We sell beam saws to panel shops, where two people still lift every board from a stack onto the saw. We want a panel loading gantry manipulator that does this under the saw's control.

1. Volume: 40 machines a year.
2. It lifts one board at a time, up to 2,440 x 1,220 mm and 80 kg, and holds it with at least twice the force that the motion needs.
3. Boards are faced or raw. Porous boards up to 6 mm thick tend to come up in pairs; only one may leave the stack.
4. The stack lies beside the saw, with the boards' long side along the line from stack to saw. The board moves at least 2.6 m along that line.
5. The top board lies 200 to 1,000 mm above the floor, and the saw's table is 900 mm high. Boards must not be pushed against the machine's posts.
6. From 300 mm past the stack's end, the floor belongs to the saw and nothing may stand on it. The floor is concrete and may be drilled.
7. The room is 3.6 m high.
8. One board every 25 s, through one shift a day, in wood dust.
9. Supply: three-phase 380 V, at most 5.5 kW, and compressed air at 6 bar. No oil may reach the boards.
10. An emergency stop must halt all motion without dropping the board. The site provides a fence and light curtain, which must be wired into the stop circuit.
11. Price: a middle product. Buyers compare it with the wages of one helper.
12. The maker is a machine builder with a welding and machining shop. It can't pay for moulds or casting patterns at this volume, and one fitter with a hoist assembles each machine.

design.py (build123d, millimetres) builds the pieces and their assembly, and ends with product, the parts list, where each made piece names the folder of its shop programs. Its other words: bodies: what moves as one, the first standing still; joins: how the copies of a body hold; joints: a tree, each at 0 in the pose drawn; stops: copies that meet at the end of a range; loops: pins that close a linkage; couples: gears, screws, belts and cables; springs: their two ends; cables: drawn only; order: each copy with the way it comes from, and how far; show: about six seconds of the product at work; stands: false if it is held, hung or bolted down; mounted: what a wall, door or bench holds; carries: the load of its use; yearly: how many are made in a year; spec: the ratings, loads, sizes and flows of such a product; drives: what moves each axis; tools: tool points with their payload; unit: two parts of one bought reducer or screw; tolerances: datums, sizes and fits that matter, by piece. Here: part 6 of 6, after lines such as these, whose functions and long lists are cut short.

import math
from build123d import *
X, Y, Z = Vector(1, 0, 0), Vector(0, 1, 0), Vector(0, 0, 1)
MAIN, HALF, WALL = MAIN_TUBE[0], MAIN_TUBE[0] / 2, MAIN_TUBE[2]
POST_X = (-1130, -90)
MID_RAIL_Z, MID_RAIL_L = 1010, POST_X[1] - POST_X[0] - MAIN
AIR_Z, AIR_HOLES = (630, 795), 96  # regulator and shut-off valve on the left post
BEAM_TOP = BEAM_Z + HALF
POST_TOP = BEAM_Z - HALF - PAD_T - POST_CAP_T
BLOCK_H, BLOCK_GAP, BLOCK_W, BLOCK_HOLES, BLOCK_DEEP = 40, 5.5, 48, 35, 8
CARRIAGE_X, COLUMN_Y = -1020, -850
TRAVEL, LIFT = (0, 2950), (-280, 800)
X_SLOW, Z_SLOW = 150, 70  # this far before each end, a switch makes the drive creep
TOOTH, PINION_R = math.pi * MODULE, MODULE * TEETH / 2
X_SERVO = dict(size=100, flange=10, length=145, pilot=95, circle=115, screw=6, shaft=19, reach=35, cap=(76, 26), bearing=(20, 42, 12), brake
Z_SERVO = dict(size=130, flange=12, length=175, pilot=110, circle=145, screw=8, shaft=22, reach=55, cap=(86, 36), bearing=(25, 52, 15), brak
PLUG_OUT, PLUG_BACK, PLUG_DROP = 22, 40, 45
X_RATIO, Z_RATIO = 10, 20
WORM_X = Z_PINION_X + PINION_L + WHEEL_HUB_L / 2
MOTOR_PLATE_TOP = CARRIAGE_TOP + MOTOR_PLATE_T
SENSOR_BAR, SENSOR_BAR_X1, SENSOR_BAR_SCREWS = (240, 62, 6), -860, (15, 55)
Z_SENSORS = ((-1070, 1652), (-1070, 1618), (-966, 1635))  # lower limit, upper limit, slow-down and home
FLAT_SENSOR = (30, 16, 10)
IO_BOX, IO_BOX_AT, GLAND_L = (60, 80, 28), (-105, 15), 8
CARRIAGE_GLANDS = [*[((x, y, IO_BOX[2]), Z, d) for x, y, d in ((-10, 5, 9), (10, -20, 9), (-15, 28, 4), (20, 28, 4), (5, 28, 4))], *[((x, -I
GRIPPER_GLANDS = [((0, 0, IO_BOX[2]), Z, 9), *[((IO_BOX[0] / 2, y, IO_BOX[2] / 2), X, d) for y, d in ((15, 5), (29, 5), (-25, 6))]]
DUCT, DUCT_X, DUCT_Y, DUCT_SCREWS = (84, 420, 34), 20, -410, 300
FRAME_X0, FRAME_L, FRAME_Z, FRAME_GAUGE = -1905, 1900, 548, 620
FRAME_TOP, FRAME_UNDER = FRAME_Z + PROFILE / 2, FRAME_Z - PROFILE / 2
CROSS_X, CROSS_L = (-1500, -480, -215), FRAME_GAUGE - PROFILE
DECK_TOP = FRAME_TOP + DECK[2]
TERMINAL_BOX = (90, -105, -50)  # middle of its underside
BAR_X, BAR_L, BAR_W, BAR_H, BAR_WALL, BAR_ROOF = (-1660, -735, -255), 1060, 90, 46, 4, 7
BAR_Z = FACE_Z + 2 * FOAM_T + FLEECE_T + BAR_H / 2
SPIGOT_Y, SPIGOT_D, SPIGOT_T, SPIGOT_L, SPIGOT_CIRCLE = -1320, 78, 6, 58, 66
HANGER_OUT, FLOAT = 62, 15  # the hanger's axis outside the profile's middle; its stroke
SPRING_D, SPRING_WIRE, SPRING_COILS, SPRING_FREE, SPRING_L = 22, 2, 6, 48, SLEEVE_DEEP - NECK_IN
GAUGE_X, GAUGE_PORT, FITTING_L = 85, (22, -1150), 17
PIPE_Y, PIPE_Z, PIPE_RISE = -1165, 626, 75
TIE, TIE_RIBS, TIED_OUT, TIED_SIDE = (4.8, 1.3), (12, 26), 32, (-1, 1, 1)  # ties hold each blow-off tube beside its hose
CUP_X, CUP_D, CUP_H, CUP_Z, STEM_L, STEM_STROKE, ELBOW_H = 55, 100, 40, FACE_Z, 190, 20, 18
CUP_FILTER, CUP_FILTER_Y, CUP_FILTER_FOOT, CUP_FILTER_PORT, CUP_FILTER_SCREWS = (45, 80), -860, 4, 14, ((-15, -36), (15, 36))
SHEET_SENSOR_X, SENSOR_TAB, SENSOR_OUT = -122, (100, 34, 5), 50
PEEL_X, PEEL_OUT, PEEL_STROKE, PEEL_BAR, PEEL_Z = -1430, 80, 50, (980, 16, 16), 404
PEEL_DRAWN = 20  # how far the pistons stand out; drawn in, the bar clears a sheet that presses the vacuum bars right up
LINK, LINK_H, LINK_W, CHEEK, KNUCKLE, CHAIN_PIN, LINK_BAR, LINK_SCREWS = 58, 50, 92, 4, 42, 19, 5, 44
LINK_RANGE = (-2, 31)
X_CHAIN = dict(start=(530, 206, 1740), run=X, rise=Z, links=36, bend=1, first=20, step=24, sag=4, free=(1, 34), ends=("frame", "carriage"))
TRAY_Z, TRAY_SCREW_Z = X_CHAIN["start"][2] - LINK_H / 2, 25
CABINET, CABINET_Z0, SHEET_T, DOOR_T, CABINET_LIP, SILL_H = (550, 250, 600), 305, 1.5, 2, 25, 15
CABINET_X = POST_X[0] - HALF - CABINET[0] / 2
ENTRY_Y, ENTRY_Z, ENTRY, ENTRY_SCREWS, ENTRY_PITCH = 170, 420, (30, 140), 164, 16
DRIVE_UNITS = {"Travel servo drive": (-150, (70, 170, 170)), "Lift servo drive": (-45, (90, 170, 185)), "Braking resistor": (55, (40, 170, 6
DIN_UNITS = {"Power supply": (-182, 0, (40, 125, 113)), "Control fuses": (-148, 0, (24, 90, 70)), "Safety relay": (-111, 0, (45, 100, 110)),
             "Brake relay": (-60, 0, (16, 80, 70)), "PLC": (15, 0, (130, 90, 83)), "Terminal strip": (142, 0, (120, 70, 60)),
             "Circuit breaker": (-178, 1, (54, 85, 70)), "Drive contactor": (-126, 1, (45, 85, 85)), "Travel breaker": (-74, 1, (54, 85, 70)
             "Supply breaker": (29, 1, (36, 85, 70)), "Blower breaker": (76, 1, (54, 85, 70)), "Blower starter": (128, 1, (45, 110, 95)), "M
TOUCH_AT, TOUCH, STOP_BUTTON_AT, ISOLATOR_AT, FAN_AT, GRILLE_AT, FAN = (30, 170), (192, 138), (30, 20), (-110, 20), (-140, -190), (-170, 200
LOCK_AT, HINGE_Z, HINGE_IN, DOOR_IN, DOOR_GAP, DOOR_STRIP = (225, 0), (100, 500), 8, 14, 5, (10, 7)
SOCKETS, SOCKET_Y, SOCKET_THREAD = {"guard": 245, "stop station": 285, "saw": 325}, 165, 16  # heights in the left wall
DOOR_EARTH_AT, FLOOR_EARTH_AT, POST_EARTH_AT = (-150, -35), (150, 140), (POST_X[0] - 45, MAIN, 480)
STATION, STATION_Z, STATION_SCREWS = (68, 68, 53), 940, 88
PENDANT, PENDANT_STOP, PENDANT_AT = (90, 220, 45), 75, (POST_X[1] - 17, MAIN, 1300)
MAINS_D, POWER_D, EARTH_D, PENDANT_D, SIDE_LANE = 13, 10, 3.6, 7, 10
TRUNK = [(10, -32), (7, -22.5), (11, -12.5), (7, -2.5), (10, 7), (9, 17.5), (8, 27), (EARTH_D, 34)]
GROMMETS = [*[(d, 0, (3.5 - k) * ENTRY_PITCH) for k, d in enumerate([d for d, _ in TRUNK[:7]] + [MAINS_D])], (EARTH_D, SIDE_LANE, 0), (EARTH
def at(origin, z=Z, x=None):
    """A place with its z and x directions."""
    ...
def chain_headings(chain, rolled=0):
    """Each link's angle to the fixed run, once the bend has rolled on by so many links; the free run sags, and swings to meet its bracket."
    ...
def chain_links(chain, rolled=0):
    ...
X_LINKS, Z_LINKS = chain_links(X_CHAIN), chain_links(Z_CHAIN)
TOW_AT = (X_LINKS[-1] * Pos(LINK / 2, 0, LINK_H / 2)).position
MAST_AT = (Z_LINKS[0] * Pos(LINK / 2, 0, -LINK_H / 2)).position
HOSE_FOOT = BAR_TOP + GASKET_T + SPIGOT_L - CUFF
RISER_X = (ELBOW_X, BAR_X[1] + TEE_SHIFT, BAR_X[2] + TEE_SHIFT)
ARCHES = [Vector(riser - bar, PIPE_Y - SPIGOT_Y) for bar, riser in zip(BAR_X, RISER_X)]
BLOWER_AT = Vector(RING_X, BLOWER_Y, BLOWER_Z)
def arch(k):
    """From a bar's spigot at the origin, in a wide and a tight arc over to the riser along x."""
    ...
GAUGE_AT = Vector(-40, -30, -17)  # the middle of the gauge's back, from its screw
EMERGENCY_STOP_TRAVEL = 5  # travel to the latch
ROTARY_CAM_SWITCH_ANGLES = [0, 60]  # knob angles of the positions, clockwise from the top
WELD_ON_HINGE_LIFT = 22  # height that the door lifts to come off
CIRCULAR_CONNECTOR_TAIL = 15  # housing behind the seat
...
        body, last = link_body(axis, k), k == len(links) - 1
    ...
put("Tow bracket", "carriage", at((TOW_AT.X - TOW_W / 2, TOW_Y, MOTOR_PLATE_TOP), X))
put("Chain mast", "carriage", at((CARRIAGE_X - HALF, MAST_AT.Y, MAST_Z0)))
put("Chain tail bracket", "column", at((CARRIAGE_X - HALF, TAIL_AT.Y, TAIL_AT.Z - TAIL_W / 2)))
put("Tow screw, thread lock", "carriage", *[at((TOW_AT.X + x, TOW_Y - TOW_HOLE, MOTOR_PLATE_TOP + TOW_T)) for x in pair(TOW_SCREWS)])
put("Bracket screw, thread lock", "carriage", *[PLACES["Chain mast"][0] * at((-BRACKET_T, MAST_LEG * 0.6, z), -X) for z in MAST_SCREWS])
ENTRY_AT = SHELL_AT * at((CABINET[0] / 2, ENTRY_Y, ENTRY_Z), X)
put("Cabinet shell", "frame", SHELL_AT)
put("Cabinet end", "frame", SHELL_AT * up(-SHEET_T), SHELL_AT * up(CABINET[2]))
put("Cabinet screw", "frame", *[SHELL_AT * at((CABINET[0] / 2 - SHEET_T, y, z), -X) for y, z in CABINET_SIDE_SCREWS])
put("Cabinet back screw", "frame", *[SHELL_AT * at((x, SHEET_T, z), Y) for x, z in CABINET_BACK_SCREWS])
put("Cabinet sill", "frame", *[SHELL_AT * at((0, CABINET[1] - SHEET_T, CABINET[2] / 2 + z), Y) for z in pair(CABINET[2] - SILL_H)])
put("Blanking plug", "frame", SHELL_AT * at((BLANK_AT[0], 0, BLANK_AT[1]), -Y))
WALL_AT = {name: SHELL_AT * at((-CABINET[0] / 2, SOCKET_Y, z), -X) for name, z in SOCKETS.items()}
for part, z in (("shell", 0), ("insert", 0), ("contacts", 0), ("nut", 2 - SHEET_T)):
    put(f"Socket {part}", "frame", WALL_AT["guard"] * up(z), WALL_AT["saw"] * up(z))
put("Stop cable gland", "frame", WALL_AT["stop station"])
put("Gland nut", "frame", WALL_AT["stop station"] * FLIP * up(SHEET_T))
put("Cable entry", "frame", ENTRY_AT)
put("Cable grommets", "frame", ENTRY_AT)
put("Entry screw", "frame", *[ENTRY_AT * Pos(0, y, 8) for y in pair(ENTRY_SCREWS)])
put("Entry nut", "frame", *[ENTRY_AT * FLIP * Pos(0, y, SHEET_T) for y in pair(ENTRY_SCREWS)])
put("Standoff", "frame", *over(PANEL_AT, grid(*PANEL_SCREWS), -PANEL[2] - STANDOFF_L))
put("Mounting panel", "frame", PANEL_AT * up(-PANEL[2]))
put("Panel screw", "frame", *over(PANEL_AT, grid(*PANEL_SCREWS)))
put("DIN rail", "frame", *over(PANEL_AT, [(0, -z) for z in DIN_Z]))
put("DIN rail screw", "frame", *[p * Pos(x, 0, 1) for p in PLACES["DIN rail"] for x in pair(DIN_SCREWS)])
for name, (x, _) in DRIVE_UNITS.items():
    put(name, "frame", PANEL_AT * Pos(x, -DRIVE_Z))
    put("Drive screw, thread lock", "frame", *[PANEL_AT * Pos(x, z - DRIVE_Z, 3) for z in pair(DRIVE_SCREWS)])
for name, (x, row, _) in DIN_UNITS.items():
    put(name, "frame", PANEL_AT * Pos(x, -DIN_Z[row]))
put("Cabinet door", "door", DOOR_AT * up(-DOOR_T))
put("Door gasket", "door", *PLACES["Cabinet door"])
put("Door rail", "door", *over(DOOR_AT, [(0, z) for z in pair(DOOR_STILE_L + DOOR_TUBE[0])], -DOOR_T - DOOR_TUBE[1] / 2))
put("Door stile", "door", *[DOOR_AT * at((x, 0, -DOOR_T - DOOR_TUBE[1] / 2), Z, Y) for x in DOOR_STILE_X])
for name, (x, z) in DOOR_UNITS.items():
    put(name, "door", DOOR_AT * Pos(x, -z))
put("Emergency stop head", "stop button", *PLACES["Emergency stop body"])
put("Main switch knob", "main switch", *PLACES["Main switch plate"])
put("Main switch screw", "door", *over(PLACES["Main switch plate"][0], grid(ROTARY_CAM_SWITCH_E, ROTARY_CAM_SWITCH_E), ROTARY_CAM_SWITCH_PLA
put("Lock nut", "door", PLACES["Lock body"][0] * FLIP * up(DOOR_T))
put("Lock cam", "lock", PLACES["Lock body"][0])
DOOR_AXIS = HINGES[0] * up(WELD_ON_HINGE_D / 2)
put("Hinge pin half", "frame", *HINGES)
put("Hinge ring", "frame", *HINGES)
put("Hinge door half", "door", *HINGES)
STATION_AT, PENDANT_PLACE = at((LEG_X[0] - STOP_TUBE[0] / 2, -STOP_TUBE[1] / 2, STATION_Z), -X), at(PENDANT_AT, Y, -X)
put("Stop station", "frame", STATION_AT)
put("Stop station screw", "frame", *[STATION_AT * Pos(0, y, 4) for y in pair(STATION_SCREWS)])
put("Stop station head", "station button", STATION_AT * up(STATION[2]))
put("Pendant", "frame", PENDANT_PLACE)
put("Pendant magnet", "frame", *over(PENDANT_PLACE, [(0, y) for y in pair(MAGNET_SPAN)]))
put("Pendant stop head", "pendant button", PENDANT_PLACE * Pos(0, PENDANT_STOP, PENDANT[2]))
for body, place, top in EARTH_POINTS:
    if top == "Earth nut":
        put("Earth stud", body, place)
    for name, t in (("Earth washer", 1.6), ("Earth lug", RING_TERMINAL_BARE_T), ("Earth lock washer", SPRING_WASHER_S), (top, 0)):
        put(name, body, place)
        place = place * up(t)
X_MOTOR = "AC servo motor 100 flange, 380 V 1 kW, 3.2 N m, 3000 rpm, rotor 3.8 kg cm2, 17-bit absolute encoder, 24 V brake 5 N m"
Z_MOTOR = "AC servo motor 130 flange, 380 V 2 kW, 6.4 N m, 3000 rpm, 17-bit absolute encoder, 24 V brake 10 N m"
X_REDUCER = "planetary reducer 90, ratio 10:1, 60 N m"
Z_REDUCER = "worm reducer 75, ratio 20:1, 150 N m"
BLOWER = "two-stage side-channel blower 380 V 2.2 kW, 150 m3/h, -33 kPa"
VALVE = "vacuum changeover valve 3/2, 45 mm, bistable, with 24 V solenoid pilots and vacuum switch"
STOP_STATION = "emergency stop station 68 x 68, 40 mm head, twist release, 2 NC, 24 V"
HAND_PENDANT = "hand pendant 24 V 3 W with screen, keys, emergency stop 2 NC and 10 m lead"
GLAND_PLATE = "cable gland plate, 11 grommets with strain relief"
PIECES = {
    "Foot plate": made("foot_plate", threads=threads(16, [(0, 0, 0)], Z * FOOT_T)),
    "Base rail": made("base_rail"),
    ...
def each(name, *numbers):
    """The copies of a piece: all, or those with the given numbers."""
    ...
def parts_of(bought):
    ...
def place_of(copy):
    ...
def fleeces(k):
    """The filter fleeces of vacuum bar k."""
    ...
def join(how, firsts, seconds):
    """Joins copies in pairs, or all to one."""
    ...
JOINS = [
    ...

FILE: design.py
    *join("glue", each("Pendant magnet"), "Pendant-1"),
    *join("magnet", each("Pendant magnet"), "Right post-1"),
    *join("clamp", ["Sun shaft-1"], "Travel motor rotor-1"),
    *join("clamp", each("Pipe clip"), [f"{name}-1" for name in FITTINGS]),
    *join("clamp", each("Hose clamp"), [end[0] for end in HOSE_ENDS]),
    *[[hose_copy, tail, "press"] for hose_copy, tail, *_ in HOSE_ENDS if tail in BODIES["column"]],
    *[[f"{name}-1", f"DIN rail-{row + 1}", "snap"] for name, (_, row, _) in DIN_UNITS.items()],
    *join("snap", ["Touch panel-1", "Filter fan-1", "Outlet grille-1"], "Cabinet door-1"),
]


def joint(name, kind, on, place, axis, moves=None, **more):
    return {"name": name, "type": kind, "on": on, "moves": moves or name, "at": list(place.position), "axis": list(axis), **more}


def link_turns(axis, rolled=0):
    """The angle between each free link and the one before it."""
    chain = CHAINS[axis][0]
    headings = chain_headings(chain, rolled)
    return {k: headings[k] - headings[k - 1] for k in range(chain["free"][0], chain["free"][1] + 1)}


JOINTS = [
    joint("travel", "slide", "frame", place_of("Travel block-1") * up(BLOCK_H), X, "carriage", range=TRAVEL),
    joint("lift", "slide", "carriage", place_of("Lift block-1") * up(BLOCK_H), Z, "column", range=LIFT),
    joint("travel pinion", "hinge", "carriage", PLANETARY_AT, Z),
    joint("travel rotor", "hinge", "carriage", X_SERVO_AT, Z),
    joint("lift pinion", "hinge", "carriage", WORM_BOX_AT, X),
    joint("lift rotor", "hinge", "carriage", Z_SERVO_AT, Z),
    joint("peel", "slide", "column", place_of("Peel cylinder-1"), -Z, "peel bar", range=(-PEEL_DRAWN, PEEL_STROKE - PEEL_DRAWN)),
    *[joint(bar, "slide", "column", PLACES["Hanger bush"][2 * k], Z, range=(0, FLOAT)) for k, bar in enumerate(BARS)],  # a bar also tilts on its two hangers
    # The sheet pushes a cup up, and the undrawn spring in its plunger pushes it back
    *[joint(cup, "slide", "column", place, Z, range=(0, STEM_STROKE), holds_by="load") for cup, place in zip(CUPS, PLACES["Stem sleeve"])],
    joint("door", "hinge", "frame", DOOR_AXIS, Z, range=(0, 218), after={"lock": 90}, holds_by="hand"),
    joint("lock", "hinge", "door", place_of("Lock cam-1"), Y, range=(0, 90), holds_by=["Lock body-1", "Lock cam-1"]),
    joint("main switch", "hinge", "door", place_of("Main switch knob-1"), -Y, range=ROTARY_CAM_SWITCH_ANGLES, holds_by=["Main switch body-1", "Main switch knob-1"]),
    joint("stop button", "slide", "door", place_of("Emergency stop head-1"), -Y, range=(0, EMERGENCY_STOP_TRAVEL), holds_by=["Emergency stop body-1", "Emergency stop head-1"]),
    joint("station button", "slide", "frame", place_of("Stop station head-1"), X, range=(0, EMERGENCY_STOP_TRAVEL), holds_by=["Stop station-1", "Stop station head-1"]),
    joint("pendant button", "slide", "frame", place_of("Pendant stop head-1"), -Y, range=(0, EMERGENCY_STOP_TRAVEL), holds_by=["Pendant-1", "Pendant stop head-1"]),
    *[joint(link_body(axis, k), "hinge", link_body(axis, k - 1), links[k], chain["run"].cross(chain["rise"]), range=[LINK_RANGE[0] * (k > 1) - turn, LINK_RANGE[1] - turn], limp=True)
      for axis, (chain, links) in CHAINS.items() for k, turn in link_turns(axis).items()],
]
PINION_TURN = math.degrees(1 / PINION_R)  # degrees for each mm


# ---- Order of assembly. Each weldment is machined and painted before anything is screwed to it.
def step(names, way=Z, travel=150):
    return {"put": [names] if isinstance(names, str) else names, "from": list(way), "travel": travel}


def along_own(names, way=Z, travel=70):
    """Each copy comes in along one of its own axes; those that lie alike share a step."""
    steps = {}
    for copy in names:
        place = place_of(copy)
        steps.setdefault(tuple(round(v, 3) + 0 for v in (place * Pos(way)).position - place.position), []).append(copy)
    return [step(alike, direction, travel) for direction, alike in steps.items()]


def fit(*pieces):
    return [s for name in pieces for s in along_own(each(name))]


def group(name, steps):
    return {"group": name, "steps": steps}


def aside(name, steps, way=Z, travel=300):
    return [group(name, steps), step(f"@{name}", way, travel)]


def guideway(axis, side, end, travel, *plugs):
    """The rails are screwed down, and the blocks slide on from one end."""
    blocks = [step([copy, BLOCK_SEALS[copy]], end, travel) for copy in sorted(each(f"{axis} block"), key=lambda copy: place_of(copy).position.dot(end))]
    return [step(each(f"{axis} rail"), side), *fit(f"{axis} rail screw", *plugs, f"{axis} rack", f"{axis} rack screw"), *blocks]


def moves(name, *path):
    return {"put": [name], "path": [list(move) for move in path]}


def end_stops(*numbers):
    return [*along_own(each("Stop block", *numbers)), *along_own(each("Stop screw", *[4 * n - k for n in numbers for k in range(4)])), *along_own([copy for copy in each("Buffer", *numbers) if copy not in BODIES["carriage"]], travel=20)]


def slot_nuts(way):
    return [copy for copy in each("Slot nut") if abs(place_of(copy).x_axis.direction.dot(way)) > 0.9]


def vacuum_bar_steps(k):
    two, four, eight = [range(n * (k - 1) + 1, n * k + 1) for n in (2, 4, 8)]
    return aside(BARS[k - 1], [
        step(f"Vacuum bar-{k}"), *aside(f"suction mat {k}", [step(f"Suction foam-{two[1]}"), step(f"Fleece frame-{k}"), step(fleeces(k)), step(f"Suction foam-{two[0]}")], -Z),
        *along_own(each("Bar gasket", *two), -Z), *along_own(each("Bar cap", *two), -Z), *along_own(each("Bar cap screw", *eight)),
        step([f"Blow-off fitting-{k}", f"Port plug-{k}", f"Gauge fitting-{k}", f"Spigot gasket-{k}"]), step(f"Hose spigot-{k}"), step(each("Spigot screw, thread sealant", *four)),
        step(each("Hanger shoe", *two)), step(each("Shoe screw, thread sealant", *eight)), step(each("Hanger spring", *two))], -Z, 150)


def earth_steps(k, top):
    return [s for copy in [*[f"Earth {part}-{k}" for part in ("washer", "lug", "lock washer")], top] for s in along_own([copy], travel=25)]


def hose_steps(k):  # a hose is bent and pushed on one end at a time
    name, _, _, way = HOSE_ENDS[k]
    return aside(f"hose {k // 2 + 1}", [step(name), *along_own(each("Hose clamp", k + 1, k + 2), -Z, 30)], way, 60)


ORDER = [
    step(each("Foot plate")), step("Base rail-1"), step(each("Leg")), *along_own(each("Leg cap") + each("Base rail cap"), travel=100), step(["Left post-1", "Right post-1"]), step("Middle rail-1", -Y, 200),
    step("Cabinet rail-1", -X), step("Cabinet rail cap-1", -X), step(each("Stack stop"), -Y), step(each("Stack stop cap")), step(each("Stop spacer"), -Y), step(each("Stop spacer cap")), step("Cable riser-1", Y), step(each("Post cap")),
    step(each("Jack nut"), Z, 100), step(each("Jack screw")),  # each lock nut comes on its screw
    *earth_steps(3, "Earth screw-1"), step(each("Beam dowel")),
    *aside("beam", [step("Beam-1"), step(each("Beam pad"), -Z), *along_own(each("Stop pad", 1, 2)), *fit("End plate"),
                    *[s for copy in each("Travel rail seat") + each("Travel rack seat") for s in along_own([copy])], step(each("Switch flag", 1, 2) + each("Slow-down flag"))]),
    *fit("Beam washer", "Beam screw"),
    *end_stops(1, 2),
    *guideway("Travel", -Y, -X, 450, "Rail hole plug"), *along_own(each("Grease nipple", 1, 2, 3, 4) + each("Angled grease nipple"), travel=15),
    step("Chain tray-1", Y), step("Chain tray-2", Y), *fit("Tray screw"),
    *aside("saddle", [step("Carriage plate-1"), *along_own(each("Striker", 1, 2)), *fit("Arm dowel")], -Y), *fit("Travel block screw"),
    *aside("arm weldment", [step("Arm flange-1"), step("Arm-1", -Y), *along_own(each("Rib", *range(1, 9)), Y), step("Lift plate-1", -Y), step("Striker-3"),
                            step("Reducer shelf-1", -Y), step("Shelf gusset-1", X), step(each("Earth stud", 3, 4)), step("Buffer-4", -Z)], -Y),
    *[step(copy, -Y, 70) for copy in each("Arm screw")], *fit("Mesh stop nut", "Mesh stop screw"), *earth_steps(4, "Earth nut-3"), *earth_steps(5, "Earth nut-4"),
    *aside("travel drive", [step("Motor plate-1"), step("Tow bracket-1"), *fit("Tow screw, thread lock"), step(parts_of(X_REDUCER)), *fit("Planetary screw"),
                            step("Travel pinion key-1", -X, 20), step("Travel pinion-1", -Z), step("Shaft end disc-1", -Z), step("Shaft end screw, thread lock-1", -Z),
                            step(parts_of(X_MOTOR)), *fit("Travel motor screw", "Hub screw", "Travel limit switch", "Travel switch nut")]),
    *fit("Motor plate washer", "Motor plate screw", "Motor plate dowel"), step("Carriage junction box-1", -X), step(each("Junction box screw", 1, 2)),
    group("lift column", [step("Column flange-1"), step("Column-1"), step("Column cap-1"), *along_own(each("Rib", 9, 10, 11), Y), *fit("Lift rail seat", "Lift rack seat"),
                           *along_own(each("Stop pad", 3, 4)), step("Chain tail bracket-1", -X), step("Earth stud-5"),
                           step(each("Switch flag", 3, 4, 5, 6), -Y), step("Blower upright-1", -Y), step(each("Rib", 12, 13), -Y), *guideway("Lift", Y, Z, 900),
                           *end_stops(3, 4), *earth_steps(6, "Earth nut-5")]),
    moves("@lift column", Y * -27, X * -400),  # a hoist holds it by the cap's thread until the lift drive and its brake are on
    *fit("Lift block screw"), *along_own(each("Grease nipple", 5, 6, 7, 8)),
    *aside("lift drive", [step(parts_of(Z_REDUCER)),
                          *aside("lift shaft", [step("Lift shaft-1"), step(["Lift pinion key-1", "Wheel key-1"], Y), step("Lift pinion-1", -X), step("Shaft end disc-2", -X),
                                                step("Shaft end screw, thread lock-2", -X)], -X),
                          step("Shaft end disc-3", X), step("Shaft end screw, thread lock-3", X), step(parts_of(Z_MOTOR)), *fit("Lift motor screw")], X),
    *fit("Worm reducer washer", "Worm reducer screw"),
    *aside("lift switches", [step("Sensor bar-1"), *fit("Lift limit switch", "Lift switch screw")], -Y), *fit("Sensor bar screw"),
    *aside("gripper", [
        step(each("Cross profile")), step(slot_nuts(Y), Y, CROSS_L + 30), step("Long profile-1", -Y), step("Long profile-2", Y), step(slot_nuts(X), X, FRAME_L),
        step(each("Corner bracket")), *fit("Corner screw", "Profile cap", "Deck", "Deck screw", "Hanger plate", "Hanger screw"), step(each("Hanger sleeve"), -Z), *fit("Sleeve set screw", "Hanger bush"),
        *[s for k in (1, 2, 3) for s in vacuum_bar_steps(k)], step(each("Hanger rod")),
        step(each("Vacuum gauge"), -Y), *fit("Gauge screw", "Cup arm", "Cup arm screw", "Sensor tab", "Cylinder tab", "Tab screw, thread lock", "Cup filter", "Cup filter screw"),
        *[s for k in (1, 2) for s in aside(f"sheet sensor {k}", [step(f"Sheet sensor-{k}"), step(f"Sheet sensor nut-{2 * k - 1}")], -Z, 70)], step(each("Sheet sensor nut", 2, 4)),
        *[step([f"Stem sleeve-{k}", f"Stem-{k}"], -Z) for k in (1, 2)], *fit("Stem nut", "Stem elbow"), step(each("Suction cup"), -Z),
        *[step([f"Peel cylinder-{k}", f"Peel piston-{k}"]) for k in (1, 2)], *fit("Cylinder nut", "Cylinder fitting", "Peel rod nut"), step(each("Peel rod"), -Z), step("Peel bar-1", -Z), *fit("Peel bar screw"),
        step("Gripper junction box-1"), step(each("Junction box screw", 3, 4))], -Z, 120),
    *[step(copy, Z, 70) for copy in each("Flange screw")], *fit("Flange washer", "Flange nut"),
    *aside("manifold", [step("Hose tee-1"), step("Pipe clip-2", X), step("Left manifold hose-1", -X), step("Right manifold hose-1", X), step(each("Hose clamp", 1, 2), -X, 500),
                        step(each("Hose clamp", 3, 4), X, 400), *aside("elbow", [step("Hose elbow-1"), step("Pipe clip-1", X)], -X),
                        *aside("corner tee", [step("Hose corner tee-1"), step("Pipe clip-3", -X)], X)], Z, 200),
    *[step(copy, Y, 70) for copy in each("Clip screw")],
    *aside("blower", [step(parts_of(BLOWER)), step(each("Mount bush"), Y, 10), step(each("Mount ring"), -Y, 10), step(each("Mount sleeve"), Y, 40), step(each("Mount washer"), -Y, 5)], -Y, 400),
    *fit("Blower screw, thread lock"),
    *[s for k in (4, 6, 8, 10) for s in hose_steps(k)], step(parts_of(VALVE), Y, 60), *fit("Valve screw", "Relief valve"), *hose_steps(12), {"put": each("Cable tie"), "in_place": "tied"},
    step("Arm duct-1"), *fit("Duct screw"), step("Arm duct lid-1"), step("Chain mast-1", -X), *fit("Bracket screw, thread lock"),
    # The drag chains are bought ready-linked and laid in whole; only their bars are opened, for the cables
    *[{"put": link, "in_place": "opened"} for links in LINK_COPIES.values() for link in links], *along_own(each("Chain screw"), travel=80), *along_own(each("Chain nut"), travel=15),
    *aside("cabinet", [step("Cabinet shell-1"), step("Cabinet end-1", -Z), step("Cabinet end-2"), step(each("Cabinet sill"), Y), step(each("Hinge pin half"), Y), step("Earth stud-2", Z, 25),
                       step(each("Standoff"), -Y), *earth_steps(2, "Earth nut-2"), step(parts_of(GLAND_PLATE), X), *fit("Blanking plug", "Entry screw", "Entry nut", "Stop cable gland", "Gland nut"),
                       *[step([f"Socket {part}-{k}" for part in ("shell", "insert", "contacts")], -X) for k in (1, 2)], step(each("Socket nut"), X, 70)], Y, 400),
    *fit("Cabinet screw", "Cabinet back screw"),
    *aside("switchgear", [step("Mounting panel-1"), *fit("DIN rail", "DIN rail screw", *DRIVE_UNITS, "Drive screw, thread lock"), step([f"{name}-1" for name in DIN_UNITS], Y)], Y, 400),
    *fit("Panel screw"),
    group("cabinet door", [step("Cabinet door-1"), step(each("Door rail"), -Y), step(each("Door stile"), -Y), step(each("Hinge door half"), -X), step("Earth stud-1", -Y), *earth_steps(1, "Earth nut-1"),
                           step("Door gasket-1", -Y), *fit("Lock body", "Lock nut"),
                           step(["Emergency stop body-1", "Emergency stop head-1"], Y), step("Emergency stop nut-1", -Y), step("Emergency stop contacts-1", -Y),
                           step("Main switch body-1", -Y), step(["Main switch plate-1", "Main switch knob-1"], Y), *fit("Main switch screw")]),
    step(each("Hinge ring"), Z, 40), {**moves("@cabinet door", Z * (WELD_ON_HINGE_LIFT + 2), Y * 300), "turn": {"at": list(DOOR_AXIS.position), "axis": list(Z), "angle": 120}},
    moves("Lock cam-1", Y * -45, Vector(TOUCH_AT[0] - LOCK_AT[0], 0, TOUCH_AT[1] - LOCK_AT[1]), Y * 200),  # the door is fitted out while open
    *fit("Touch panel", "Filter fan", "Outlet grille"), step(["Air regulator-1", "Air shut-off valve-1"], X), step(each("Air unit screw"), X),
    step(parts_of(STOP_STATION), -X), *fit("Stop station screw"), *aside("pendant", [step(parts_of(HAND_PENDANT)), step(each("Pendant magnet"), -Y)], Y),
]


# ---- Cables
def route(body, d, *corners):
    """Points and directions of a cable that rounds each corner at more than three diameters."""
    points = [Vector(p) for p in corners]
    ways = [(b - a).normalized() for a, b in zip(points, points[1:])]
    through = [(points[0], ways[0])]
    for corner, into, out in zip(points[1:], ways, ways[1:]):
        back = 3.3 * d * math.tan(math.radians(into.get_angle(out)) / 2) + 1
        through += [(corner - into * back, into), (corner + out * back, out)]
    return [[body, list(p), list(way)] for p, way in [*through, (points[-1], ways[-1])]]

def in_chain(axis, lane):
    return [[link_body(axis, k), list((p * Pos(LINK / 2, lane)).position), list(p.x_axis.direction)] for k, p in enumerate(CHAINS[axis][1])]


def cable(d, finish, *stretches):
    return {"d": d, "finish": finish, "through": [point for stretch in stretches for point in stretch]}


ORANGE, GREEN, BLACK, GREY, EARTH = "#f07818 plastic", "#58b038 plastic", "black rubber", "grey plastic", "#9cb820 plastic"
CHAIN_Y, CHAIN_Z = X_CHAIN["start"][1:]
TOW_Z, DUCT_Z = X_LINKS[-1].position.Z, BEAM_TOP + 18
BAR_FRONT = SENSOR_BAR_Y - SENSOR_BAR[2] - 3  # the blower's upright passes in front of the cables that are tied here
PILOT_LEFT, PILOT_RIGHT = CROSS_X[1] - 39, CROSS_X[1] + 39
ON_DECK, OVER_DECK = DECK_TOP + 6, DECK_TOP + IO_BOX[2] / 2
LUG_MOUTH = Vector(RING_TERMINAL_BARE_L - RING_TERMINAL_BARE_B / 2, 0, RING_TERMINAL_BARE_TUBE / 2)


def lead(end, out, length):
    """A straight run up to a terminal that faces `out`."""
    return [Vector(end) + out * length, Vector(end)]


def gland(box, k, length):
    place, out, _ = {"Carriage": CARRIAGE_GLANDS, "Gripper": GRIPPER_GLANDS}[box][k]
    return lead(place_of(f"{box} junction box-1").position + Vector(place), out, length)


def plugs(s, place, length):
    """The runs up to a servo's power plug and encoder plug."""
    power = place * Pos(0, s["size"] / 2 + s["plug"][1], s["length"] - PLUG_BACK - PLUG_DROP)
    encoder = place * Pos(0, s["cap"][0] / 2 + PLUG_OUT, s["length"] + s["cap"][1] / 2)
    return lead(power.position, -Z, length), lead(encoder.position, place.y_axis.direction, length)


def lug(k, length):
    place = place_of(f"Earth lug-{k}")
    return lead((place * Pos(LUG_MOUTH)).position, place.x_axis.direction, length)


def terminal(name, x, z, y=ENTRY_Y):
    """From the front of a device on a DIN rail, out to y; or, at y, from the underside of a drive down by z."""
    middle = place_of(f"{name}-1").position
    if name in DRIVE_UNITS:
        return lead((middle.X + x, y, middle.Z - DRIVE_UNITS[name][1][1] / 2), -Z, z)[::-1]
    start = middle + Vector(x, DIN_UNITS[name][2][2], z)
    return [start, Vector(start.X, y, start.Z)]


def entry(k, inside, lane):
    """On from a cable's run in the cabinet, up to its grommet, and out to its lane behind the left post. The drives' cables first go across."""
    hole, last = (ENTRY_AT * Pos(*GROMMETS[k][1:])).position, inside[-1]
    across = [Vector(CABINET_X + 66 + 13 * k, hole.Y, last.Z)] * (k < 4)
    return [*inside, *across, ([last, *across][-1].X, hole.Y, hole.Z), (POST_X[0] + lane, hole.Y, hole.Z)]


def from_cabinet(k, *device):
    return to_carriage(k, entry(k, terminal(*device), TRUNK[k][1]))


def to_carriage(k, start):
    """Up the riser, along the tray and through the travel chain."""
    d, lane = TRUNK[k]
    x, y, floor, anchor = POST_X[0] + lane, CHAIN_Y + lane, TRAY_Z + 7, X_CHAIN["start"][0]
    return route("frame", d, *start, (x, ENTRY_Y, POST_TOP + 30), (x, y, floor), (anchor - 100, y, floor), (anchor - 40, y, CHAIN_Z), (anchor - 10, y, CHAIN_Z)) + in_chain("travel", lane)


def off_chain(k, x):
    return [(u, CHAIN_Y + TRUNK[k][1], TOW_Z) for u in (TOW_AT.X - 45, x)]


def in_duct(lane):
    return [(DUCT_AT.position.X + lane, DUCT_Y + y, DUCT_Z) for y in (DUCT[1] / 2 + 30, -DUCT[1] / 2 - 40)]


def along_arm(k, beside, lane):
    """Down from the travel chain, round the travel motor and through the duct on the arm."""
    y, x = CHAIN_Y + TRUNK[k][1], CARRIAGE_X + beside
    return [*off_chain(k, -1110), (-1110, y, 1850), (x, y, 1850), (x, -20, 1890), *in_duct(lane)]


def to_column(d, lane, start, *end):
    """From the duct through the lift chain."""
    x, top, tail = MAST_AT.X - lane, Z_LINKS[0].position, Z_LINKS[-1].position
    return (route("carriage", d, *start, Vector(start[-1]) + Z * 85, (x, top.Y, 1915), (x, top.Y, top.Z - 20)) + in_chain("lift", lane)
            + route("column", d, (x, tail.Y, tail.Z - 80), (x, tail.Y, 730), *end))


def to_pilot(y, z, lane):
    """Along the back of the deck and up to the pilot valves."""
    return [(-640, lane, ON_DECK), *lead((PILOT_LEFT, y, z), -X, 70)]


def blow_off(k, *end):
    """From a bar's front cap, tied along its hose."""
    fitting, beside = PLACES["Blow-off fitting"][k].position, at((BAR_X[k], SPIGOT_Y, HOSE_FOOT), Z, ARCHES[k]) * Pos(0, -TIED_SIDE[k] * TIED_OUT)
    start, bow, path = lead(fitting + Z * FITTING_L, Z, 30)[::-1], (beside * Pos(-TIED_OUT, 0, 90)).position, beside * arch(k)
    tied = [(bow, (path @ 0.3 - start[1]).normalized()), *[(path @ (t / 10), path % (t / 10)) for t in range(3, 10)]]
    return cable(6, BLACK, route(BARS[k], 6, *start), [["column", list(point), list(way)] for point, way in tied], route("column", 6, path @ 0.95, *end))


def arc(body, middle, a, b, angles, lead=Vector()):
    return [[body, list(middle + a * math.cos(t) + b * math.sin(t) + lead * t / math.tau), list((b * math.cos(t) - a * math.sin(t)).normalized())] for t in map(math.radians, angles)]


def on_door(device, offset, out):
    return lead(place_of(f"{device}-1").position + Vector(offset), out, 35)


def to_door(d, y, start, lane, end, finish=GREY):
    """A loop hangs by the hinge, so that the door can swing."""
    run_out, x, rise, low = terminal(*start, y), CABINET_X - 242 + lane, CABINET[1] - 45, CABINET_Z0 + 12
    return cable(d, finish, route("frame", d, *run_out, (x, y, run_out[-1].Z), (x, y, low), (x, rise, low), (x, rise, low + 50)), route("door", d, (x, rise, end[0].Z - 50), (x, rise, end[0].Z), *end))


def wire(d, y, start, end, finish=GREY):
    return cable(d, finish, route("frame", d, *terminal(*start, y), *terminal(*end, y)[::-1]))


def to_wall(start, fitting, *beyond):
    inner = lead(WALL_AT[fitting].position + X * (CIRCULAR_CONNECTOR_TAIL + CIRCULAR_CONNECTOR_CUP), X, 26)
    return cable(6, BLACK, route("frame", 6, *terminal(*start, SOCKET_Y), inner[0], *(beyond or inner[1:])))


def cup_port(way, length):
    return lead(CUP_FILTER_AT.position + Z * CUP_FILTER_PORT + way * CUP_FILTER[0] / 2, way, length)


X_PLUGS, Z_PLUGS = plugs(X_SERVO, X_SERVO_AT, 48), plugs(Z_SERVO, Z_SERVO_AT, 100)
STATION_GLAND, PENDANT_GLAND = (STATION_AT * Pos(STATION[0] / 2 + GLAND_L, 0, STATION[2] / 2)).position, (PENDANT_PLACE * Pos(0, -PENDANT[1] / 2 - GLAND_L, PENDANT[2] / 2)).position
CABLES = [
    # motors and encoders
    *[cable(TRUNK[k][0], finish, from_cabinet(k, "Travel servo drive", 15 - 15 * k, 42 + 12 * k),
            route("carriage", TRUNK[k][0], *off_chain(k, X_PLUGS[1][0].X), *[(X_PLUGS[1][0].X, CHAIN_Y + TRUNK[0][1], X_PLUGS[0][0].Z)] * (k == 0), *X_PLUGS[k])) for k, finish in enumerate((ORANGE, GREEN))],
    *[cable(TRUNK[k + 2][0], finish, from_cabinet(k + 2, "Lift servo drive", 25 - 18 * k, 66 + 13 * k, 186),
            route("carriage", TRUNK[k + 2][0], *along_arm(k + 2, 94 - 11 * k, 15 - 12 * k), (-950 - 12 * k, -675, 1875), *[(WORM_X, Z_PLUGS[1][0].Y, 1885)] * k, *Z_PLUGS[k])) for k, finish in enumerate((ORANGE, GREEN))],
    cable(10, ORANGE, from_cabinet(4, "Blower starter", -5, 20),
          to_column(10, 18, along_arm(4, 72, -9), (-1200, -880, 640), (-1215, -1070, ON_DECK), (-1020, -1115, ON_DECK), (-1000, -1240, ON_DECK), *lead(BLOWER_AT + Vector(TERMINAL_BOX) - Z * 20, -Z, 40))),
    # field boxes, switches, sensors and stop buttons
    cable(9, BLACK, from_cabinet(5, "Terminal strip", -5, 12), route("carriage", 9, *off_chain(5, -1135), *gland("Carriage", 0, 70))),
    cable(9, BLACK, to_column(9, 0, [*gland("Carriage", 1, 50)[::-1], (-1040, -105, 1860), *in_duct(-32)], *gland("Gripper", 0, 60))),
    *[cable(4, BLACK, route("carriage", 4, *lead(p.position + Z * 62, Z, 35)[::-1], *[(-1095, 125, 1866)] * (k == 1), *gland("Carriage", 2 + k, 23)))
      for k, p in enumerate(PLACES["Travel limit switch"])],
    *[cable(4, BLACK, route("carriage", 4, (x - FLAT_SENSOR[0] / 2, SENSOR_BAR_Y + 5, z), (-1135, SENSOR_BAR_Y + 5, z), (-1135, BAR_FRONT, z + turn), (-903 + 5 * k, BAR_FRONT, z + turn),
                            (-903 + 5 * k, -968, 1846 + 5 * k), (-785, -968, 1846 + 5 * k), (-785, -690, 1846 + 5 * k), *in_duct(25 + 5 * k)[::-1], (-1050, -95, 1830 + 5 * k), *gland("Carriage", 5 + k, 40)))
      for k, ((x, z), turn) in enumerate(zip(Z_SENSORS, (-26, 26, -26)))],
    *[cable(5, BLACK, route("column", 5, p.position, (SHEET_SENSOR_X, p.position.Y, OVER_DECK), *gland("Gripper", k, 945))) for k, p in enumerate(PLACES["Sheet sensor"], 1)],
    cable(6, BLACK, route("column", 6, *gland("Gripper", 3, 460)[::-1], *lead((PILOT_LEFT, -768, 722), -X, 80))),
    cable(8, BLACK, route("frame", 8, *entry(6, terminal("Terminal strip", 8, 12), 120), *lead((POST_X[0] + 120, HALF + 22, AIR_Z[1]), Y, ENTRY_Y - HALF - 22))),
    cable(PENDANT_D, BLACK, route("frame", PENDANT_D, *entry(10, terminal("Terminal strip", 21, 12, ENTRY_Y - SIDE_LANE), 52), (POST_X[0] + 52, ENTRY_Y - SIDE_LANE, MID_RAIL_Z),
                                  *lead(PENDANT_GLAND, -Z, PENDANT_GLAND.Z - MID_RAIL_Z))),  # drawn without its spare length
    to_wall(("Safety relay", -16, 20), "stop station", (STATION_GLAND.X, SOCKET_Y, CABINET_Z0 + SOCKETS["stop station"]), *lead(STATION_GLAND, Y, SOCKET_Y - STATION_GLAND.Y)),
    to_wall(("Safety relay", -16, -10), "guard"), to_wall(("PLC", -55, 18), "saw"),
    # air and vacuum tubes
    cable(10, "#d8b420 plastic", route("frame", 10, *lead((-1035, HALF + 21, AIR_Z[0]), Y, 40)[::-1], (-1035, 125, 540)), arc("frame", Vector(-958, 95, 425), X * -78, Z * -78, range(0, 361, 60), Y * 14),
          route("frame", 10, (-1036, 125, 330), (-1036, 190, 120), (-1036, 190, 5), (-1036, 500, 5))),
    cable(8, BLACK, route("frame", 8, *lead((POST_X[0] + HALF + 120, HALF, AIR_Z[0]), X, 60)[::-1], *lead((POST_X[0] + HALF + 98, HALF, AIR_Z[1] - 42), -Z, 25))),
    cable(8, BLACK, to_carriage(6, [*lead((POST_X[0] + HALF + 78, HALF, AIR_Z[1] - 42), -Z, 45)[::-1], (-1000, ENTRY_Y, 705), (POST_X[0] + TRUNK[6][1], ENTRY_Y, 705)]),
          to_column(8, -18, along_arm(6, 61, -21), (-1120, -705, 640), (-660, -705, 640), *lead((PILOT_LEFT, -775, 735), -X, 85))),
    blow_off(0, (-1348, -1137, 690), (-1360, -1090, ON_DECK), (-1360, -588, ON_DECK), *to_pilot(-768, 712, -588)),
    blow_off(1, (-740, -1158, 675), (-725, -1040, 700), (-700, -900, 705), *lead((PILOT_LEFT, -780, 716), -X, 70)),
    blow_off(2, (-260, -1158, 675), (-330, -1000, 680), *lead((PILOT_RIGHT, -775, 712), X, 45)),
    *[cable(4, BLACK, route("column", 4, *lead(p.position + Vector(10 + FITTING_L, 0, z), X, 18 + 5 * j)[::-1], *[p.position + Vector(50, 20 - 40 * i, 18)] * j, (PEEL_X + 45 + 5 * j, lane, ON_DECK),
                            *to_pilot(-768 - 12 * i, 690 + 10 * j, lane))) for i, p in enumerate(PLACES["Peel cylinder"]) for j, z in enumerate((6, 96)) for lane in [-581 + 10 * i + 5 * j]],
    *[cable(6, BLACK, [[bar, list(fitting.position + Z * FITTING_L), list(Z)], ["column", list(gauge.position + GAUGE_AT + Vector(12, 0, -25)), list(Z)]])
      for bar, fitting, gauge in zip(BARS, PLACES["Gauge fitting"], PLACES["Vacuum gauge"])],
    *[cable(8, BLACK, route(cup, 8, *[(elbow * Pos(x, 0, ELBOW_H)).position for x in (-24, -44)]), route("column", 8, *way))
      for cup, elbow, way in zip(CUPS, PLACES["Stem elbow"], ([(20, -980, 610), *cup_port(X, 170)], [(-110, -545, 615), (-185, -560, 605), *cup_port(Y, 215)]))],
    cable(8, BLACK, route("column", 8, *cup_port(-Y, 190)[::-1], *lead((RISER_X[2] + 31, PIPE_Y, PIPE_Z), X, 44))),
    # in the cabinet: 380 V
    cable(MAINS_D, BLACK, route("frame", MAINS_D, *entry(7, terminal("Mains terminals", 12, 12), 10), (POST_X[0] + 10, ENTRY_Y, MAINS_D / 2), (POST_X[0] + 10, 500, MAINS_D / 2))),
    cable(6, GREY, route("frame", 6, *terminal("Lift servo drive", 35, 28, 70), *terminal("Braking resistor", 0, 28, 55)[::-1])),
    to_door(POWER_D, 134, ("Mains terminals", -18, -12), 22, on_door("Main switch body", (-29, -43, -14), -X)),
    to_door(POWER_D, 124, ("Circuit breaker", 16, -6), 10, on_door("Main switch body", (-29, -43, 14), -X)),
    wire(POWER_D, 140, ("Circuit breaker", -2, 12), ("Drive contactor", 16, -2)), wire(POWER_D, 124, ("Circuit breaker", 16, -18), ("Supply breaker", -12, -14)),
    wire(POWER_D, 124, ("Supply breaker", -4, -2), ("Blower breaker", 20, -4)), wire(POWER_D, 140, ("Drive contactor", -14, 16), ("Travel breaker", 6, 6)),
    wire(POWER_D, 126, ("Travel breaker", -16, -10), ("Lift breaker", -4, 8)), wire(8, 176, ("Travel breaker", 0, 18), ("Travel servo drive", -16, 40)),
    wire(9, 128, ("Lift breaker", 0, 18), ("Lift servo drive", 24, 44)), wire(8, 142, ("Blower breaker", -8, 6), ("Blower starter", 2, 8)),
    wire(6, 152, ("Supply breaker", -12, 4), ("Power supply", 8, -26)),
    # 24 V
    wire(5, 148, ("Power supply", 4, 8), ("Control fuses", 6, -16)), wire(4, 144, ("Control fuses", 2, -22), ("PLC", -60, -6)),
    wire(4, 142, ("Control fuses", 4, 22), ("Safety relay", -2, 8)), wire(4, 152, ("Control fuses", 2, 16), ("Terminal strip", -56, -12)),

    wire(4, 130, ("Control fuses", 2, 0), ("Travel brake relay", -4, -10)), wire(4, 132, ("Control fuses", 4, 4), ("Brake relay", -2, 4)),
    to_door(4, 144, ("Control fuses", -2, -18), 43, on_door("Filter fan", (0, -35, FAN / 2), Z)),
    # control
    wire(5, 124, ("PLC", -58, 12), ("Travel servo drive", 24, 32)), wire(5, 118, ("PLC", -6, 16), ("Lift servo drive", 16, 20)),
    wire(5, 130, ("PLC", 58, -20), ("Blower starter", -10, 26)), wire(8, 130, ("PLC", 18, 8), ("Terminal strip", -44, 8)),
    wire(4, 142, ("PLC", -62, -22), ("Safety relay", 20, -22)), to_door(5, 162, ("PLC", -56, -20), 0, on_door("Touch panel", (0, -24, -TOUCH[1] / 2), -Z)),
    wire(5, 140, ("Terminal strip", -56, -6), ("Travel servo drive", 24, 38)), wire(5, 122, ("Terminal strip", -48, 16), ("Lift servo drive", 36, 20)),
    wire(4, 112, ("Travel brake relay", 4, 16), ("Travel servo drive", 16, 22)), wire(4, 114, ("Brake relay", -4, 18), ("Lift servo drive", -14, 46)),
    # stop circuit
    to_door(5, 150, ("Safety relay", -18, 10), 31, on_door("Emergency stop contacts", (5, -39, -19), -Z)), wire(5, 152, ("Safety relay", -6, 22), ("Travel servo drive", 0, 42)),
    wire(5, 154, ("Safety relay", 4, 22), ("Lift servo drive", -30, 40)), wire(4, 142, ("Safety relay", -14, -24), ("Drive contactor", 20, 16)),
    wire(4, 142, ("Safety relay", 18, -18), ("Travel brake relay", -4, 12)), wire(4, 144, ("Safety relay", 20, 22), ("Brake relay", 0, 8)),
    wire(6, 156, ("Safety relay", 18, 16), ("Terminal strip", -48, 0)),
    # earth
    wire(EARTH_D, 90, ("Mains terminals", 2, 18), ("Terminal strip", 52, -8), EARTH), wire(EARTH_D, 110, ("Terminal strip", -56, 10), ("Travel servo drive", 26, 16), EARTH),
    wire(EARTH_D, 112, ("Terminal strip", -50, 8), ("Lift servo drive", 28, 14), EARTH), to_door(EARTH_D, 164, ("Mains terminals", -18, -4), 37, lug(1, 35), EARTH),
    cable(EARTH_D, EARTH, route("frame", EARTH_D, *terminal("Mains terminals", 10, -16, 90), *lug(2, 32))),
    cable(EARTH_D, EARTH, route("frame", EARTH_D, *entry(8, terminal("Terminal strip", 56, 12, ENTRY_Y + SIDE_LANE), POST_EARTH_AT[0] - POST_X[0]),
                                (POST_EARTH_AT[0], ENTRY_Y + SIDE_LANE, 620), *lug(3, 40))),
    cable(EARTH_D, EARTH, to_carriage(7, entry(9, terminal("Terminal strip", -14, 16, ENTRY_Y - SIDE_LANE), TRUNK[7][1])),
          route("carriage", EARTH_D, *off_chain(7, -1082), *[(-1082, y, MOTOR_PLATE_TOP + 3) for y in (CHAIN_Y + TRUNK[7][1], -110)], *lug(4, 30))),
    cable(EARTH_D, EARTH, to_column(EARTH_D, -30, lug(5, 115)[::-1], *lug(6, 20))),
]


def rolled(axis, links):
    """The joint values once that axis's chain has rolled on by so many links."""
    chain, drawn = CHAINS[axis]
    before, after = link_turns(axis), link_turns(axis, links)
    moved = (chain_links(chain, links)[-1].position - drawn[-1].position).dot(chain["run"])
    return {axis: round(moved, 3), **{link_body(axis, k): round(after[k] - before[k], 4) for k in after}}


X_SPEED, Z_SPEED, CREEP = 1000, 500, 0.2
AXES = {"travel": (TRAVEL, X_SLOW, X_SPEED), "lift": (LIFT, Z_SLOW, Z_SPEED)}


def run(axis, start, end, parts=12):
    """Runs an axis while its chain rolls from one link to another; it creeps near its ends."""
    (low, high), slow, speed = AXES[axis]
    way = 1 if end > start else -1
    poses = [rolled(axis, k / parts) for k in range(start * parts + way, end * parts + way, way)]
    return [{"move": pose, "seconds": round(2 * LINK / parts / speed / (1 if low + slow < pose[axis] < high - slow else CREEP), 3), "steady": True} for pose in poses]


PRESSED, HANGING = dict.fromkeys(BARS + CUPS, 12), dict.fromkeys(BARS + CUPS, 0)

product = {
    "name": "Cantilever gantry panel loader with vacuum gripper",
    "yearly": 40,
    "pieces": PIECES,
    "bodies": BODIES,
    "joins": JOINS,
    "joints": JOINTS,
    "stops": [{"joint": bar, "at": end, "between": [f"{a}-{2 * k + 1}", f"{b}-{2 * k + 1}"]} for k, bar in enumerate(BARS)
              for end, a, b in ((0, "Hanger rod", "Hanger bush"), (FLOAT, "Hanger shoe", "Hanger sleeve"))],
    "loops": [{"between": [link_body(axis, chain["free"][1]), chain["ends"][1]], "at": list(links[chain["free"][1] + 1].position), "axis": list(chain["run"].cross(chain["rise"]))}
              for axis, (chain, links) in CHAINS.items()],
    "couples": [
        {"follows": "travel pinion", "drive": "travel", "ratio": -PINION_TURN, "between": ["Travel pinion-1", "Travel rack-1"], "unit": True},
        {"follows": "travel rotor", "drive": "travel pinion", "ratio": X_RATIO, "between": ["Sun shaft-1", "Planet-1"], "unit": True},
        {"follows": "lift pinion", "drive": "lift", "ratio": PINION_TURN, "between": ["Lift pinion-1", "Lift rack-1"], "unit": True},
        {"follows": "lift rotor", "drive": "lift pinion", "ratio": Z_RATIO, "between": ["Worm-1", "Worm wheel-1"], "unit": True},
    ],
    "springs": [{"copy": f"Hanger spring-{k + 1}", "from": [BARS[k // 2], list(p.position)], "to": ["column", list((p * up(SPRING_L)).position)]} for k, p in enumerate(PLACES["Hanger spring"])],
    # Travel: 3.2 N m x 10 x 0.94 / 32 mm. Lift: 6.4 N m x 20 x 0.78 / 32 mm. The drives limit the peaks to what the reducers bear.
    # Travel moves 360 kg with a sheet: 37 kg cm2 at the motor, ten times its rotor; each of the six blocks bears 7.6 kN of its 32.7.
    # The slow-down switch, wired to the drive, cuts the speed to a fifth, whatever the PLC asks: that takes 103 of the 150 mm in travel, 36 of the 70 in lift.
    # From there the limit switch stops the axis in the 6 mm before the buffer. If drive or mains fail, the travel brake stops it from full speed in 135 mm.
    # Before the lift drive is loosened, the column is run down onto its buffer or hung from the thread in its cap.
    "drives": [
        {"joint": "travel", "by": ["Travel motor stator-1", "Travel motor rotor-1"], "rated": 940, "peak": 1870, "speed": X_SPEED, "brake": True},
        {"joint": "lift", "by": ["Lift motor stator-1", "Lift motor rotor-1"], "rated": 3100, "peak": 4680, "speed": Z_SPEED, "brake": True},
        # The peel bar bows boards to 6 mm thick, through which the vacuum reaches the next one, by its whole stroke; thicker ones part by their weight.
        {"joint": "peel", "by": ["Peel cylinder-1", "Peel piston-1"], "rated": 104, "peak": 121, "speed": 200},  # pull and push of one of the two cylinders
    ],
    "tools": [{"on": "Deck-1", "at": [CARRIAGE_X, COLUMN_Y, FRAME_TOP], "payload_kg": 80}],  # the sheet hangs below this point, on the bars and cups
    # 3 x 380 V, 20 A, 4 mm2: mains > covered terminals > padlockable main switch > breaker C20 > three branches:
    #   drive contactor > C6 > travel drive (1.5 mm2), and > C13 > lift drive (2.5 mm2); D10 > blower starter (1.5 mm2); C3 > power supply (1 mm2).
    # 24 V, 5 A: power supply > four fuses of 2 A: PLC with touch panel and starter coil (1.1 A); safety relay with contactor coil and fan (0.7 A);
    #   both brakes (1.5 A); field boxes, valves and pendant (1.3 A).
    # Air, 6 bar: yellow hose > regulator > shut-off valve > 8 mm tube through both chains > pilot valves > changeover valve, peel cylinders, blow-off.
    # Vacuum: foam cells > filter fleeces > nozzles > bars > hoses, and cups > cup filter, > tees > changeover valve > blower > silencer.
    #   The relief valve opens at -28 kPa and draws through a filter of its own, so that no unfiltered air reaches valve or blower.
    # Earth, 4 mm2: mains terminals > cabinet, door and terminal strip > both drives, stand, and through the chains to arm and column, each on bare metal;
    #   carriage plates and gripper by their bare bolted faces; the three motors by the earth cores of their cables.
    # Travel motor, 8.7 A peak, and brake: travel drive and its brake relay, orange 4 x 1.5 + 2 x 0.75; its encoder: green cable; both through the travel chain.
    # Lift motor, 17 A peak, and brake: lift drive and brake relay, orange 4 x 2.5 + 2 x 1; its encoder: green cable; travel chain and arm duct.
    # Each drive has its own bus lead from the PLC and its own braking resistor, the travel drive's built in; its brake output works its brake relay.
    # Blower, 5.6 A: starter, orange 4 x 1.5 through both chains; a PLC output pulls in the starter's coil, and an input reads its overload contact.
    # Limit and slow-down switches: carriage field box > cores of their own in the black cable > terminal strip > inputs of their drive.
    # Sheet sensors, vacuum switch, pilot valves: gripper field box > bus pair of the same cable > PLC. The saw's socket and the pendant's keys: PLC.
    # Stop buttons on door, stack stop and pendant, and the guard socket > safety relay. Its direct contacts have both drives brake at 1.5 m/s2, and shut the air off;
    #   0.8 s later its delayed ones cut both drives' torque, both brake relays and the drive contactor (stop category 1). The blower runs on and keeps the sheet.
    # Racks and sheet are unguarded, and the sheet drops once the blower has run down: the site's fence and light curtain plug into the guard socket,
    #   without which no axis moves, and the machine is worked from outside them with the pendant.
    "cables": CABLES,
    "order": ORDER,
    "tolerances": {"together": [["Motor plate", "Carriage plate"]]},
    "show": [{"move": {"peel": -PEEL_DRAWN}, "seconds": 0.15}, *run("lift", 0, -2), {"move": PRESSED, "seconds": 0.2}, {"move": HANGING, "seconds": 0.2}, *run("lift", -2, 6),
             {"move": {"peel": PEEL_STROKE - PEEL_DRAWN}, "seconds": 0.25}, {"move": {"peel": -PEEL_DRAWN}, "seconds": 0.25}, *run("travel", 0, 25), *run("lift", 6, 5)],
    "carries": [{"on": each("Vacuum bar"), "newtons": 785}],
    "stands": False,
    "mounted": each("Foot plate"),  # by M16 floor anchors, which are set on site and not drawn
    "spec": {"grams": 752000,
             "volts": 380, "watts": 5500,
             "flows": [{"of": "air", "bar": 0.3, "in": [BAR_X[1], SPIGOT_Y, BAR_Z], "out": list(place_of("Blower silencer-1").position), "bore": 25}]},  # 0.3 bar under the room's pressure
}
